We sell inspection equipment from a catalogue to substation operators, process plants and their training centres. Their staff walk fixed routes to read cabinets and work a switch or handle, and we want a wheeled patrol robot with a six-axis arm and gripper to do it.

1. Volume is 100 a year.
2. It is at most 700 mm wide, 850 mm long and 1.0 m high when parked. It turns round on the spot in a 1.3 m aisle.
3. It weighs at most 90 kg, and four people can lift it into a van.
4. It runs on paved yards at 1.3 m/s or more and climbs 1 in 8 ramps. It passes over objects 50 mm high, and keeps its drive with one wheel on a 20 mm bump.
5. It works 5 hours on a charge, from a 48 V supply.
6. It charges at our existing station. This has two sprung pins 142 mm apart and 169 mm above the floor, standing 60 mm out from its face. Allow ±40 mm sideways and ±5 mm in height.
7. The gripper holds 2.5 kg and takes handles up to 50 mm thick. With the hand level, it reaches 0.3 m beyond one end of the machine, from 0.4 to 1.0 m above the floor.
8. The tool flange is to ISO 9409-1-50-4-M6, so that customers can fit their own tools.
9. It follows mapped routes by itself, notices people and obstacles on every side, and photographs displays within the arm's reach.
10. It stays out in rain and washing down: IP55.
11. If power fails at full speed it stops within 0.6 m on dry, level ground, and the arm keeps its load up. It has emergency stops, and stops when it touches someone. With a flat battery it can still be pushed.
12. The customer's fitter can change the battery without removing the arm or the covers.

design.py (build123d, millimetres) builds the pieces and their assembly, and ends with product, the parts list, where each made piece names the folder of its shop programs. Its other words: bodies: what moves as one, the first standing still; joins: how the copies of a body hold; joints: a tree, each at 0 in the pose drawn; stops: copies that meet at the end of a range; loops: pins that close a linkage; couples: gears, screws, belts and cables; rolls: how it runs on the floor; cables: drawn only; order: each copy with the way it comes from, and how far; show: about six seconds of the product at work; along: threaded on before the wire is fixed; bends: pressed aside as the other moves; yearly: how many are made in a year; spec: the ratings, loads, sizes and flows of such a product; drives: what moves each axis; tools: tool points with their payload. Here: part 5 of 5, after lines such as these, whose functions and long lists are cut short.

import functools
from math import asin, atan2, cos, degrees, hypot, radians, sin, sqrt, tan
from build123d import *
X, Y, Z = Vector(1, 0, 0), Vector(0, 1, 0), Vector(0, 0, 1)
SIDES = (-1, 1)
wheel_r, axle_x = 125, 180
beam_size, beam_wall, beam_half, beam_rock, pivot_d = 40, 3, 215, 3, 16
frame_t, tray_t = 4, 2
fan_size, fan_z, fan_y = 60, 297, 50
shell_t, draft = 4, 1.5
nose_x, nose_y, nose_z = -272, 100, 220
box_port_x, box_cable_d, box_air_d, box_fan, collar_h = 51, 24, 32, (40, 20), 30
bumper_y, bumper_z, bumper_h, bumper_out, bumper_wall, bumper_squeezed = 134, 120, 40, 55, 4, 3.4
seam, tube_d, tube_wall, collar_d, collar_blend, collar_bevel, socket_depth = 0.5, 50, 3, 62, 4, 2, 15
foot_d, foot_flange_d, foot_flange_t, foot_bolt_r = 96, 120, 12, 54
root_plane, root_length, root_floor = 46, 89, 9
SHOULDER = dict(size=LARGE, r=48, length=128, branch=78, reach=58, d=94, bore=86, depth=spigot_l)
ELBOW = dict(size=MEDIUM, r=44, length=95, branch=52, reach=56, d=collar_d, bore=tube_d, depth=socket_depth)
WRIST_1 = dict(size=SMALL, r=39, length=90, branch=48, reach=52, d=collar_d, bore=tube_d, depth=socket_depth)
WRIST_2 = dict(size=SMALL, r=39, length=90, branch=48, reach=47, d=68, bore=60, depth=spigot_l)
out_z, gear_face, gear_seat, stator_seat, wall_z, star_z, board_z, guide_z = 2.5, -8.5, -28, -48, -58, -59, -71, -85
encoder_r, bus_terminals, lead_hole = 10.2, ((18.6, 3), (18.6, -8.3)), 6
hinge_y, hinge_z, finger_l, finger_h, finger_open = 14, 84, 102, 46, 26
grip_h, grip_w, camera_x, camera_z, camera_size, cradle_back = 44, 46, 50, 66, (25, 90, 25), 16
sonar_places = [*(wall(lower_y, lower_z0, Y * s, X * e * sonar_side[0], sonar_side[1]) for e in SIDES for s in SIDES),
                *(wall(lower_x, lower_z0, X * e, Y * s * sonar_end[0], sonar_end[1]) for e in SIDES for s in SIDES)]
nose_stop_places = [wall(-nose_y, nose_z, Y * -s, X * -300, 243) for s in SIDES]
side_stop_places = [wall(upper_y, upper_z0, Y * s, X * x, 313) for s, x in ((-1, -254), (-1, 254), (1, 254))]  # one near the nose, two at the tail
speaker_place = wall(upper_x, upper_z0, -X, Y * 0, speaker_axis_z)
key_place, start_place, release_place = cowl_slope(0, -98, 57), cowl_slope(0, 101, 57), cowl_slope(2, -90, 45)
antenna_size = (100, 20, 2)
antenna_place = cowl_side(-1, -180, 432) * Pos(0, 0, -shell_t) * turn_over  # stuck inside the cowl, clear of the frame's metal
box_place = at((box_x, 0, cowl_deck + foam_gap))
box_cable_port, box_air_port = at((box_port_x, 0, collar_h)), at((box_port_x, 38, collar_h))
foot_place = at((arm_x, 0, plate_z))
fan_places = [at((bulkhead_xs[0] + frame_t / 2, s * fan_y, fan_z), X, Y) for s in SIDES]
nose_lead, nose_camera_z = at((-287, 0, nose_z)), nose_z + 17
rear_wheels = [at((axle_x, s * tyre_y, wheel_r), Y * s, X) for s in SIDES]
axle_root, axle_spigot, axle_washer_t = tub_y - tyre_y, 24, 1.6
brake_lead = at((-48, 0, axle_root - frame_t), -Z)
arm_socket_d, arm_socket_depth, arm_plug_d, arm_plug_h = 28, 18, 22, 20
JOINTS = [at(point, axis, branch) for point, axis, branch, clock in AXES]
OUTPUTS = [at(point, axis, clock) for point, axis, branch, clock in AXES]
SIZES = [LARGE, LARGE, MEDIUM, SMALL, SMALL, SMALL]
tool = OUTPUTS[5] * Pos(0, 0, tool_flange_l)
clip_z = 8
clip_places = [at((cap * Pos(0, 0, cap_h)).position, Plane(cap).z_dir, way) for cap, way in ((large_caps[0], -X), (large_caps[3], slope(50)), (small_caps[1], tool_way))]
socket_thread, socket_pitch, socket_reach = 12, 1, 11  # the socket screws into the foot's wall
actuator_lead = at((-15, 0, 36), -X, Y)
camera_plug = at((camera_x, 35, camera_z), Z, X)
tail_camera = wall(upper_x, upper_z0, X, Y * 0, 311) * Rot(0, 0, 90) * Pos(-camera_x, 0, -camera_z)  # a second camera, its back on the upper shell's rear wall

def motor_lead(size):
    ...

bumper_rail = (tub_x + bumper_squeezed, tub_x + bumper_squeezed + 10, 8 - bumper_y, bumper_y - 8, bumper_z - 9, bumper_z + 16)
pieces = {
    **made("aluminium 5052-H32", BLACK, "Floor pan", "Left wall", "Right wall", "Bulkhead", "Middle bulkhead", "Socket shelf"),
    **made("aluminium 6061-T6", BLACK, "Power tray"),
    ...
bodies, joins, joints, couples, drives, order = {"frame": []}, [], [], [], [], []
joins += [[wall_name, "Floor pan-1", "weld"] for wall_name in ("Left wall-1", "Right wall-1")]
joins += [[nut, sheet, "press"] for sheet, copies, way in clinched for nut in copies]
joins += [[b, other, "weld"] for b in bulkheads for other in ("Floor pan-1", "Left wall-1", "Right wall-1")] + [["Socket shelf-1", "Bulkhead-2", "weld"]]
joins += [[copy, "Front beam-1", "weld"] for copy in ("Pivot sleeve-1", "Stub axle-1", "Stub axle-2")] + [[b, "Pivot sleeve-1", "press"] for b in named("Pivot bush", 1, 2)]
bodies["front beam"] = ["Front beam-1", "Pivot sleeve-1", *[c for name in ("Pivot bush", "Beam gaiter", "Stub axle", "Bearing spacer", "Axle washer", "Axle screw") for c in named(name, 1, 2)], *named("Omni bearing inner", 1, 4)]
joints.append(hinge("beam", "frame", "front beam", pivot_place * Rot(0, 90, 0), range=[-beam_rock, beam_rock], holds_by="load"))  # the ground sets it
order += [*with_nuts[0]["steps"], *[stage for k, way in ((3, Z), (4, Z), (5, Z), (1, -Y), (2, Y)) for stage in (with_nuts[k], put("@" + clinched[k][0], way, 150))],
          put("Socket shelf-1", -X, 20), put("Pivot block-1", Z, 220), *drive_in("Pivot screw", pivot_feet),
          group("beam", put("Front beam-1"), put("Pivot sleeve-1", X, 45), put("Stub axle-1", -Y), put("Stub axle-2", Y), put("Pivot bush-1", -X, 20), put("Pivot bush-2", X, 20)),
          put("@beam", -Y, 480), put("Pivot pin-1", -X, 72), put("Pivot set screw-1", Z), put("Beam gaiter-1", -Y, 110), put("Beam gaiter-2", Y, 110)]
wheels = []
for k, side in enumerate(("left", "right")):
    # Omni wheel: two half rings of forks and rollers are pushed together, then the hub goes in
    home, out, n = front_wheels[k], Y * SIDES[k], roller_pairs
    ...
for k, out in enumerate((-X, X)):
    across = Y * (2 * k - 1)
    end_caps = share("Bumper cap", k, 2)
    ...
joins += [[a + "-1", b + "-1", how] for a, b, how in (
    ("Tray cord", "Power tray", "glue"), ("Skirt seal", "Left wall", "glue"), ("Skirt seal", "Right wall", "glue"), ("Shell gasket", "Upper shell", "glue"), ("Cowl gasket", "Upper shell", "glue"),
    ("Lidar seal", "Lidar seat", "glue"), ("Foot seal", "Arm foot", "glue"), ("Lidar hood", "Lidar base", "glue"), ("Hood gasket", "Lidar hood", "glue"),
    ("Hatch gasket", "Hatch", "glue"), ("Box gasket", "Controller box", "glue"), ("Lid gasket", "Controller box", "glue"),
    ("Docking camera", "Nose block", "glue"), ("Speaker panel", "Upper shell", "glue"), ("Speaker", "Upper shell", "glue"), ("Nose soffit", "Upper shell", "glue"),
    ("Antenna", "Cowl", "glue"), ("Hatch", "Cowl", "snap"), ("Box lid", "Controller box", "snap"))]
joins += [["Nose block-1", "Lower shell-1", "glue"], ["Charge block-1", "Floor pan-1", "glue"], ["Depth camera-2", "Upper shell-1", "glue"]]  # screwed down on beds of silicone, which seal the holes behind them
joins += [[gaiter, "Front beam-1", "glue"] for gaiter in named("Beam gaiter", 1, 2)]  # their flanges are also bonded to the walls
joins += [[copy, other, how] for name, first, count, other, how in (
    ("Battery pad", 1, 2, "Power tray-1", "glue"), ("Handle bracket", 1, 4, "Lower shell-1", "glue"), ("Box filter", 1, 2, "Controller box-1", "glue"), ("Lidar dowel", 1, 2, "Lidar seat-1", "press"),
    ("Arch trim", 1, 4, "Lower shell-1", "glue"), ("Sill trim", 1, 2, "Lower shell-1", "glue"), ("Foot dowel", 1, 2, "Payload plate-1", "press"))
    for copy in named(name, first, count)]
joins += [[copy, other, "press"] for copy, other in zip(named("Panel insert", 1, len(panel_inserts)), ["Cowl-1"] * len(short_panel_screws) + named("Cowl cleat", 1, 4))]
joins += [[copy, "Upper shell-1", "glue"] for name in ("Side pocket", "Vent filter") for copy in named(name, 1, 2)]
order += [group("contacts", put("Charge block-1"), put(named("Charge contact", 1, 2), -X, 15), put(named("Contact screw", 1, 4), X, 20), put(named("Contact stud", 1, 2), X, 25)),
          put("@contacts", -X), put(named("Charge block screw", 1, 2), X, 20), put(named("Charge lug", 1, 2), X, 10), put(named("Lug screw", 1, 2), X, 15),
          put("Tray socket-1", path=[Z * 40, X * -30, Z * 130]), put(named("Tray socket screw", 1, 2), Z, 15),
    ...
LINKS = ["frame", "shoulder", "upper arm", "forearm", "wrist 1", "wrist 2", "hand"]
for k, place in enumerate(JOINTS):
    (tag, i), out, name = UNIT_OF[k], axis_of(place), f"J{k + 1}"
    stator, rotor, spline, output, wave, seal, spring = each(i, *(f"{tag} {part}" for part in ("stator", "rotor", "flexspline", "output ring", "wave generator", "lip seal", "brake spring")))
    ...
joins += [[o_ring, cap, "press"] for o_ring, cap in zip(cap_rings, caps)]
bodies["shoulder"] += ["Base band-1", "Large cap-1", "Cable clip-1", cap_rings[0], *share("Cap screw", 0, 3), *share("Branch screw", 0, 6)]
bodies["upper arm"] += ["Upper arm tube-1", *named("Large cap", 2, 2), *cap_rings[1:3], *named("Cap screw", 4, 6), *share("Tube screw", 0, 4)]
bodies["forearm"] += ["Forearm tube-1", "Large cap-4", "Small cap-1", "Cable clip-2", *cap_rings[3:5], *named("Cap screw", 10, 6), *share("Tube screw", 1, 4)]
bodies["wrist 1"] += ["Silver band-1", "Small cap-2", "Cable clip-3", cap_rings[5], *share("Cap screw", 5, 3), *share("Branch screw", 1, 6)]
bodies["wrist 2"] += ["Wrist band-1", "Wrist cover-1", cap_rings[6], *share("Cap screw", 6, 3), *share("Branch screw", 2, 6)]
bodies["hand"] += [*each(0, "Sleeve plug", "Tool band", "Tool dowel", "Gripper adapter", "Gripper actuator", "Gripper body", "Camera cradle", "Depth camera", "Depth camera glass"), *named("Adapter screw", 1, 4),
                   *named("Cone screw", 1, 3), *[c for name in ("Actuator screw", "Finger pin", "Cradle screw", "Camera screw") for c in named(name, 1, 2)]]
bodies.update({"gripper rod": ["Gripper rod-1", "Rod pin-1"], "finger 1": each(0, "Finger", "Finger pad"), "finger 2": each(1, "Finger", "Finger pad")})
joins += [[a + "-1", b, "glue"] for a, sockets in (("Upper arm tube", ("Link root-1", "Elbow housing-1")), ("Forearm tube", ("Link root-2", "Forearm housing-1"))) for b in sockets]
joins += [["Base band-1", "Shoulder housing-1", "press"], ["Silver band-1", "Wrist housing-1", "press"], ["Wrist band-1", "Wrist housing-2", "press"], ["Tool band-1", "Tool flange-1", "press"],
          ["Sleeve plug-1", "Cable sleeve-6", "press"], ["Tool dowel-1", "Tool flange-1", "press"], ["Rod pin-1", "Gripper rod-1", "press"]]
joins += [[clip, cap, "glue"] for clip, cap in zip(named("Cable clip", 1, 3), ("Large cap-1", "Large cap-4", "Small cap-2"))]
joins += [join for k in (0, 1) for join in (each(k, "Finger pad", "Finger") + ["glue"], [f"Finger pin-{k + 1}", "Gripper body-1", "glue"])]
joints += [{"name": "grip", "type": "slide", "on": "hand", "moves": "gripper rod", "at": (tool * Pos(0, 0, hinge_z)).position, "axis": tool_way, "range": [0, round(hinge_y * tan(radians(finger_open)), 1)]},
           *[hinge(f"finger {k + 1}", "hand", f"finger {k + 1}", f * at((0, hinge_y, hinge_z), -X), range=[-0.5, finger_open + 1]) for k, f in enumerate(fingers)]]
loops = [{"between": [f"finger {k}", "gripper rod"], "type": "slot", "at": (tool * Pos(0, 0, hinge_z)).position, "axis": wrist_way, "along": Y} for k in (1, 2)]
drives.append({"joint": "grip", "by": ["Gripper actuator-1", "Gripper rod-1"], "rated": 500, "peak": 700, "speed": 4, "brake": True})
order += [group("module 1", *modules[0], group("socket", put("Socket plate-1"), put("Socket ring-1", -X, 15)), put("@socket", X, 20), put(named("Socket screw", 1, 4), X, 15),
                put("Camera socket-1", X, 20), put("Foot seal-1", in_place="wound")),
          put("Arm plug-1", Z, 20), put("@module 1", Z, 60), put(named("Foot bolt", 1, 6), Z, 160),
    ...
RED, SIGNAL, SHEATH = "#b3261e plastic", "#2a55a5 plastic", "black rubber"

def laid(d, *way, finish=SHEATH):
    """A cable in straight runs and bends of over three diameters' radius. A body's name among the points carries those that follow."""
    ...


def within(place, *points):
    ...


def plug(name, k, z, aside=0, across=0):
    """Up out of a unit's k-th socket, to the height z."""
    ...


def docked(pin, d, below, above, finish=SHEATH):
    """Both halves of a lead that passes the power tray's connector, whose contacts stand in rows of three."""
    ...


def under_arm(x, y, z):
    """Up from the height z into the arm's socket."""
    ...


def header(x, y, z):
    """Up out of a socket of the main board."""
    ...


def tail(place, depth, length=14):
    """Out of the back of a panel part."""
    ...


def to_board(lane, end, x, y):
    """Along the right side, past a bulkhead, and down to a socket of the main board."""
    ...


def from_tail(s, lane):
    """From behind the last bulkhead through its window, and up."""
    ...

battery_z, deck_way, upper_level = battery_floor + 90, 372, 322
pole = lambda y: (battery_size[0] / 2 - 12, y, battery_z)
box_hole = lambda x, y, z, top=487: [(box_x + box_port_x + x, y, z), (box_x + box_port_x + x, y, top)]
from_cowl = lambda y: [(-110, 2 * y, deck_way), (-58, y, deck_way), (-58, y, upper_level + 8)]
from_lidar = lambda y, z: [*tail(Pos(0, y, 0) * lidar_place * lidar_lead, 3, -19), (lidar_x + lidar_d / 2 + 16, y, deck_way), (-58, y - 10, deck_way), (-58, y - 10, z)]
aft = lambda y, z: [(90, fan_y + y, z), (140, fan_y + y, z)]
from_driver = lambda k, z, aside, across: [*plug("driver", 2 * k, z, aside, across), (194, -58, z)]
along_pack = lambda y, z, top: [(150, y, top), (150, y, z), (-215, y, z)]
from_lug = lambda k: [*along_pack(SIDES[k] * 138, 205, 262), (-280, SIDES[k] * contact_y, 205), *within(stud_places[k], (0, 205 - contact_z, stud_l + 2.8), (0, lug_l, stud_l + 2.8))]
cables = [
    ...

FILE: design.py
    laid(5, *plug("contactor_2", 0, 200, -4), *plug("driver", 4, 200, 3)[::-1], finish=RED),
    *docked(22, 5, plug("contactor_2", 0, 162, 4), [(140, fan_y, fan_z), (102, fan_y, fan_z), *box_hole(5, 5, fan_z + 10), *plug("controller", 3, 487, -4)[::-1]], RED),
    *docked(16, 5, plug("driver", 5, 142, 0.5), [(140, fan_y, 285), (102, fan_y, 285), *box_hole(6, -1, 295), *plug("controller", 3, 487, 4)[::-1]]),
    *docked(15, 3, plug("driver", 5, 150, 5.5), [(140, fan_y + 10, 291), *plug("converter_24", 0, 291, -3, 3.2)[::-1]]),
    *docked(20, 4, [pole(-91), (125, -91, battery_z), (150, -40, 168), (192, 0, 156)], from_lug(1), RED),
    *docked(11, 4, [pole(-104), (125, -104, battery_z), (180, -60, 156)], from_lug(0)),
    laid(3, *plug("breaker", 1, 414, 4), (-145, 50, 414), (-145, -70, 400), *tail(key_place, 26)[::-1], finish=RED),
    laid(3, *within(key_place, (4, 0, -26), (4, 0, -40)), *from_cowl(-36), *plug("converter_24", 0, upper_level + 8, -5)[::-1], finish=RED),
    laid(3, *plug("converter_24", 0, 292, -2), *plug("converter_12", 0, 292, -4)[::-1]),
    laid(3, *plug("converter_24", 0, 304, 1), (40, 122, 304), *header(-37, 22, 304)[::-1]),
    laid(3, *plug("converter_24", 0, upper_level, 5), *plug("computer", 3, upper_level, 4)[::-1]),
    laid(3, *plug("converter_12", 0, 298, 4), *plug("router", 3, 298)[::-1]),
    laid(3, *from_lidar(2.5, 314), (20, 10, 314), *plug("converter_12", 0, 314)[::-1]),
    # Data
    laid(4, *plug("computer", 0, 326), *plug("router", 0, 326)[::-1], finish=SIGNAL),
    laid(4, *plug("router", 2, 312), *box_hole(2, -7, 312), *plug("controller", 0, 487)[::-1], finish=SIGNAL),
    laid(5, *from_lidar(-1.5, 318), *plug("router", 1, 318)[::-1]),
    laid(2, *within(antenna_place, *[(antenna_size[0] / 2 + run, 0, antenna_size[2] / 2 + 0.2) for run in (0, 10)]), (-105, -110, deck_way), (-58, -110, deck_way), (-58, -110, 335), *plug("router", 3, 335, 5)[::-1]),
    laid(3, *plug("computer", 3, upper_level - 4, -3), *header(45, 14, upper_level - 4)[::-1], finish=SIGNAL),
    *docked(12, 3, plug("driver", 3, 166, -4), [*header(45, 24, 312), *aft(-8, 312)][::-1], SIGNAL),
    laid(3, *within(nose_lead, (-6, 0, nose_camera_z - nose_z), (3.5, 0, nose_camera_z - nose_z), (3.5, 0, -22)), (-225, -130, 198), (-225, -130, 328), (-150, -157, 328), (-20, -157, 328), *plug("computer", 1, 328)[::-1]),
    laid(3, *tail(speaker_place, shell_t + 16, 30), *to_board(9, -1, 45, -19)),
    laid(3, *within(tail_camera * camera_plug, (0, 0, 0), (0, 0, -30)), (230, -35, 310), (150, -64, 308), (90, -68, 306), *plug("computer", 2, 318, -6)[::-1]),
    *[laid(1.2, *within(fan, (s - fan_size / 2 * s, rise, 15), (s - fan_size / 2 * s, rise, 19.5)), *header(-45 + 0.7 * s, -19 + rise / 2, fan_z + rise)[::-1], finish=colour)
      for s, fan in zip(SIDES, fan_places) for colour, rise in ((RED, 2), (SHEATH, -2))],
    *[laid(1.2, *tail(box_place * box_air_port * Pos(e, 1 - box_fan[0] / 2, 0), -box_fan[1], -8), *box_hole(e, 9, 334, 450)[::-1], *header(23.5 + e, 35, 334)[::-1], finish=colour)
      for e, colour in zip(SIDES, (RED, SHEATH))],
    # Stop circuit
    laid(4, *plug("safety", 2, 392, -4), (-130, -50, 392), (-75, -20, deck_way), (-75, -20, 332), (-60, 160, 332), (-150, 160, 326), (-230, 140, 300), (-230, 140, 243), *tail(nose_stop_places[1], 26)[::-1]),
    laid(4, *within(nose_stop_places[1], (0, -4, -26), (0, -4, -40)), (-296, 140, 192), (-296, -140, 192), *within(nose_stop_places[0], (0, -4, -40), (0, -4, -26))),
    laid(4, *tail(nose_stop_places[0], 26), (-228, -134, 243), (-228, -134, 313), *tail(side_stop_places[0], 26)[::-1]),
    laid(4, *within(side_stop_places[0], (0, -4, -26), (0, -4, -40)), *within(side_stop_places[1], (0, -4, -40), (0, -4, -26))),
    laid(4, *within(side_stop_places[1], (0, 4, -26), (0, 4, -40)), (270, -130, 300), (270, 130, 300), *within(side_stop_places[2], (0, -4, -40), (0, -4, -26))),
    laid(4, *within(side_stop_places[2], (0, 4, -26), (0, 4, -40)), (270, 130, 330), (270, -146, 330), (240, -160, 330), (200, -162, 320), (-70, -162, 320), (-70, -50, 320), (-70, -50, deck_way), (-130, -56, 388), *plug("safety", 2, 388, 4)[::-1]),
    laid(3, *tail(start_place, 20), (-140, 96, 396), (-140, -40, 384), *plug("safety", 1, 384)[::-1]),
    laid(5, *plug("safety", 0, 384), (-115, -10, 384), (-67, 30, deck_way), (-67, 30, upper_level), *header(-29, 34, upper_level)[::-1]),
    *docked(18, 4, plug("contactor", 0, 175, 4), [*plug("safety", 3, 396), (-140, -76, 396), *from_cowl(-22), *aft(-14, 306)][::-1]),
    laid(3, *plug("contactor", 1, 160, -4), *plug("contactor_2", 1, 160, -5.5, -3)[::-1]),
    laid(2, *plug("contactor_2", 1, 156, 0, -3), *plug("relay", 1, 156, 4)[::-1]),
    *docked(19, 3, plug("contactor_2", 1, 156, -5.5, 3), [*header(-16.5, 35, 308), *aft(0, 305)][::-1]),
    *docked(17, 3, plug("relay", 1, 134, -3), [*header(-30, 11.5, 316), *aft(18, 308)][::-1]),
    *docked(13, 5, plug("driver", 3, 160, 4), [*header(-6, 35, 300), *aft(-8, 300)][::-1]),
    laid(3, *header(16, 35, 328), *box_hole(-5, 7, 328), *plug("controller", 2, 487)[::-1]),
    laid(3, *tail(release_place, 26), (-125, -55, 400), (-100, -28, deck_way), *from_cowl(-28)[1:], *header(32, 35, upper_level + 8)[::-1]),
    *[half for i, e in enumerate((-1.2, 1.2)) for half in (
        *docked(6 + i, 2, plug("driver", 1, 150 - 3 * i, e - 4), [*along_pack(e - 144, 190, 246), (-280, e - 50, bumper_z + 2), (-bumper_rail[1], e - 50, bumper_z + 2)]),
        *docked(8 + 6 * i, 2, plug("driver", 1, 144 - 3 * i, e + 4), [(243, e + 80, 247), (243, e + 80, 195), (275, e + 80, 195), (290, e + 50, bumper_z + 2), (bumper_rail[1], e + 50, bumper_z + 2)]))]]
for k, place in enumerate(sonar_places):
    e, s, lane = (1 if place.position.X > 0 else -1), (1 if place.position.Y > 0 else -1), k // 4
    rise = from_tail(s, lane) if e > 0 else [(-238 + 6 * lane, s * 128, 250), (-238 + 6 * lane, s * 128, 286)]
    cables.append(laid(3, *tail(place, 20, 22), *rise, *to_board(k, e, 9.5 * k - 33, -34.5)))

for k, wheel in enumerate(rear_wheels):
    # Three phases, Hall sensors, encoder: diameter, lane in the axle's bore, height in its cross hole, and the end on the stator
    for i, (d, x, y, z, end, top) in enumerate(((2.4, -1.2, -1.25, -13.2, -26, 2), (2.4, -1.2, 1.25, -13.2, -26, 2), (2.4, -3, 0, -11.1, -23.8, 2), (2.6, 1.4, -1.35, -11.8, 24, 4), (2.6, 1.4, 1.35, -11.8, 24, 6))):
        cables += docked(24 * k + i, d, from_driver(k, 176 - 38 * k - 3 * i, 2.7 * i - 5.4, 2),
                         [(axle_x + 4 * i - 8, SIDES[k] * 163, 250 + 2 * i), *within(wheel, (x, y, axle_root - 22), (x, y, z), (end, y, z), (end, y, top))])
    cables += docked(24 * k + 5, 4, from_driver(k, 158 - 28 * k, 0, -2.5), [(140, SIDES[k] * 163, 255), *tail(wheel * brake_lead, frame_t + 12, -34)[::-1]])

# The arm's bus: plus, minus and CAN, each with its lane in the sleeves and its way in and out on a joint board
plus, minus = [(x, -y) for x, y in bus_terminals]
BUS = ((RED, -3, plus, plus), (SHEATH, 0, minus, minus), (SIGNAL, 3, (18.5, 17), (5, 24)))
bus_d, plug_z, turn_z = 2.9, board_z - 9, board_z - 23
for i, (colour, y, inlet, outlet) in enumerate(BUS):
    cables += [laid(bus_d, *plug("controller", 1, 482, 4 * i - 4), *box_hole(-4, y, fan_z + 20, 482)[::-1], (98, y - fan_y + 10, fan_z + 6), (140, y - fan_y + 10, fan_z + 6), *under_arm(-5, y, fan_z + 6), finish=colour),
               laid(bus_d, *within(foot_place, (-5, y, arm_plug_h), (-5, y, 42), (*inlet, 53)), *within(JOINTS[0], (*inlet, plug_z)), finish=colour)]
    for k, housing in enumerate((SHOULDER, ELBOW, WRIST_1, WRIST_2, WRIST_2)):
        x, z = housing["size"]["room"] - 2, -housing["branch"]
        link = within(OUTPUTS[k], (0, y, -10), *[(0, y, seam + root_plane), (50, y, seam + root_plane)] * (k in (1, 2)))
        entry = within(JOINTS[k + 1], *[(housing["reach"] + 20, y, z)] * (k in (1, 2)), (x, y, z), *[(x - 1, y, -66)] * (k > 0), (23 + 1.5 * (i < 2), inlet[1], plug_z))
        cables.append(laid(bus_d, LINKS[k], *within(JOINTS[k], (*outlet, plug_z), (*outlet, turn_z), (0, y, turn_z), (0, y, -70)), LINKS[k + 1], *link, *entry, finish=colour))
for link, place, size in zip(LINKS, JOINTS, SIZES):
    x, y, z = motor_lead(size).position
    cables += [*[laid(1.8, link, *within(place, (x, y + e, stator_seat), (x, y + e, z - 3), (27, e - 11, -68), (26, e - 11, -82), (17, e - 15, -91), (5 + 2 * e, e - 20, -91), (2 * e, -24, -82))) for e in (-1.9, 0, 1.9)],
               laid(1.6, link, *within(place, (-3.5, 20, -65), (24, 12, -65), (27, 12, -72), (26, 12, -82), (14, 12, -89), (3, 17.5, -89), (3, 17.5, plug_z)))]

# The outside cable slides in three clips, on the axes of J2, J3 and J5; its hanging loop feeds the wrist's turns
clipped = [(*within(place, (0, 0, clip_z)), Plane(place).x_dir) for place in clip_places]
outside = [("frame", (255, 0, 387), X), ("frame", (351, 35, 473), Z), ("shoulder", (245, 70, 558), -X), ("shoulder", *clipped[0]), ("upper arm", (120, 100, 500), (-1, 0.2, -1)),
           ("upper arm", (0, 105, 452), -X), ("upper arm", (-141, 55, 520), (-0.3, -0.2, 1)), ("forearm", (-132, 38, 584), (0.45, 0, 1)), ("forearm", *clipped[1]),
           ("forearm", (10, 42, 645), (1, 0.2, -0.15)), ("wrist 1", *clipped[2]), ("wrist 1", (150, 70, 641), X), ("wrist 1", (192, 70, 668), (0.4, 0, 1))]
cables += [{"d": 8, "finish": SHEATH, "through": [[body, Vector(p), Vector(way).normalized()] for body, p, way in outside]},
           laid(4, *header(6.5, 35, 292), *aft(-16, 292), *under_arm(3, 5, 292)),
           laid(5, *plug("computer", 2, 330), (90, -fan_y - 10, 300), (150, -fan_y - 10, 296), *under_arm(3, -3, 296)),
           *[laid(d, *within(foot_place, (3, y, arm_plug_h), (3, y, 38), (foot_d / 2 - socket_reach, y / 2, 38))) for d, y in ((4, 5), (5, -3))],
           laid(4, "wrist 1", outside[-1][1], (198, 68, 700), "hand", *within(tool * actuator_lead, (0, 0, 40), (0, 0, 0)), finish="#d9dcdf plastic"),
           laid(4, "wrist 1", outside[-1][1], (197, 73, 700), "hand", *within(tool, (-55, -5, 38), (-10, -32, 36), (20, -45, 36), (camera_x, -10, 36), (camera_x, 35, 36), (camera_x, 35, camera_z)))]

product = {
    "name": "Wheeled patrol and inspection robot with six-axis arm",
    "yearly": 100,
    "pieces": pieces, "bodies": bodies, "joins": joins, "joints": joints, "couples": couples, "loops": loops, "drives": drives, "cables": cables, "order": order,
    "stops": [{"joint": "beam", "at": s * beam_rock, "between": ["Front beam-1", "Left wall-1"]} for s in SIDES],
    "bends": [["Beam gaiter-1", "Left wall-1"], ["Beam gaiter-2", "Right wall-1"]],
    "rolls": {"along": [-1, 0, 0], "wheels": wheels},
    "tools": [{"on": "Gripper body-1", "at": (tool * Pos(0, 0, hinge_z + 70)).position, "payload_kg": 2.5}],  # the arm's 3 kg, less gripper and camera
    "show": [{"move": {"roll": 140}, "seconds": 0.5},
             {"move": {"J2": -65, "J3": -55, "J4": -10}, "seconds": 1.1},
             {"move": {"J1": 90, "J5": -25, "grip": 6.5}, "seconds": 1},
             {"move": {"J2": -95, "J3": -75, "J4": -20, "J5": 0}, "seconds": 0.8},
             {"move": {"grip": 2}, "seconds": 0.4},
             {"move": {"J6": 90}, "seconds": 0.6},
             {"move": {"J1": 0, "J2": -45, "J3": -35, "J4": -10, "J6": 0, "grip": 0}, "seconds": 1},
             {"move": {"J2": 0, "J3": 0, "J4": 0}, "seconds": 0.8}],
    "spec": {"grams": 75000, "size": [756, 606, None], "volts": 48, "ip": 55, "run_hours": 5, "mates": [["Tool flange-1", "PCD 50"]]}}
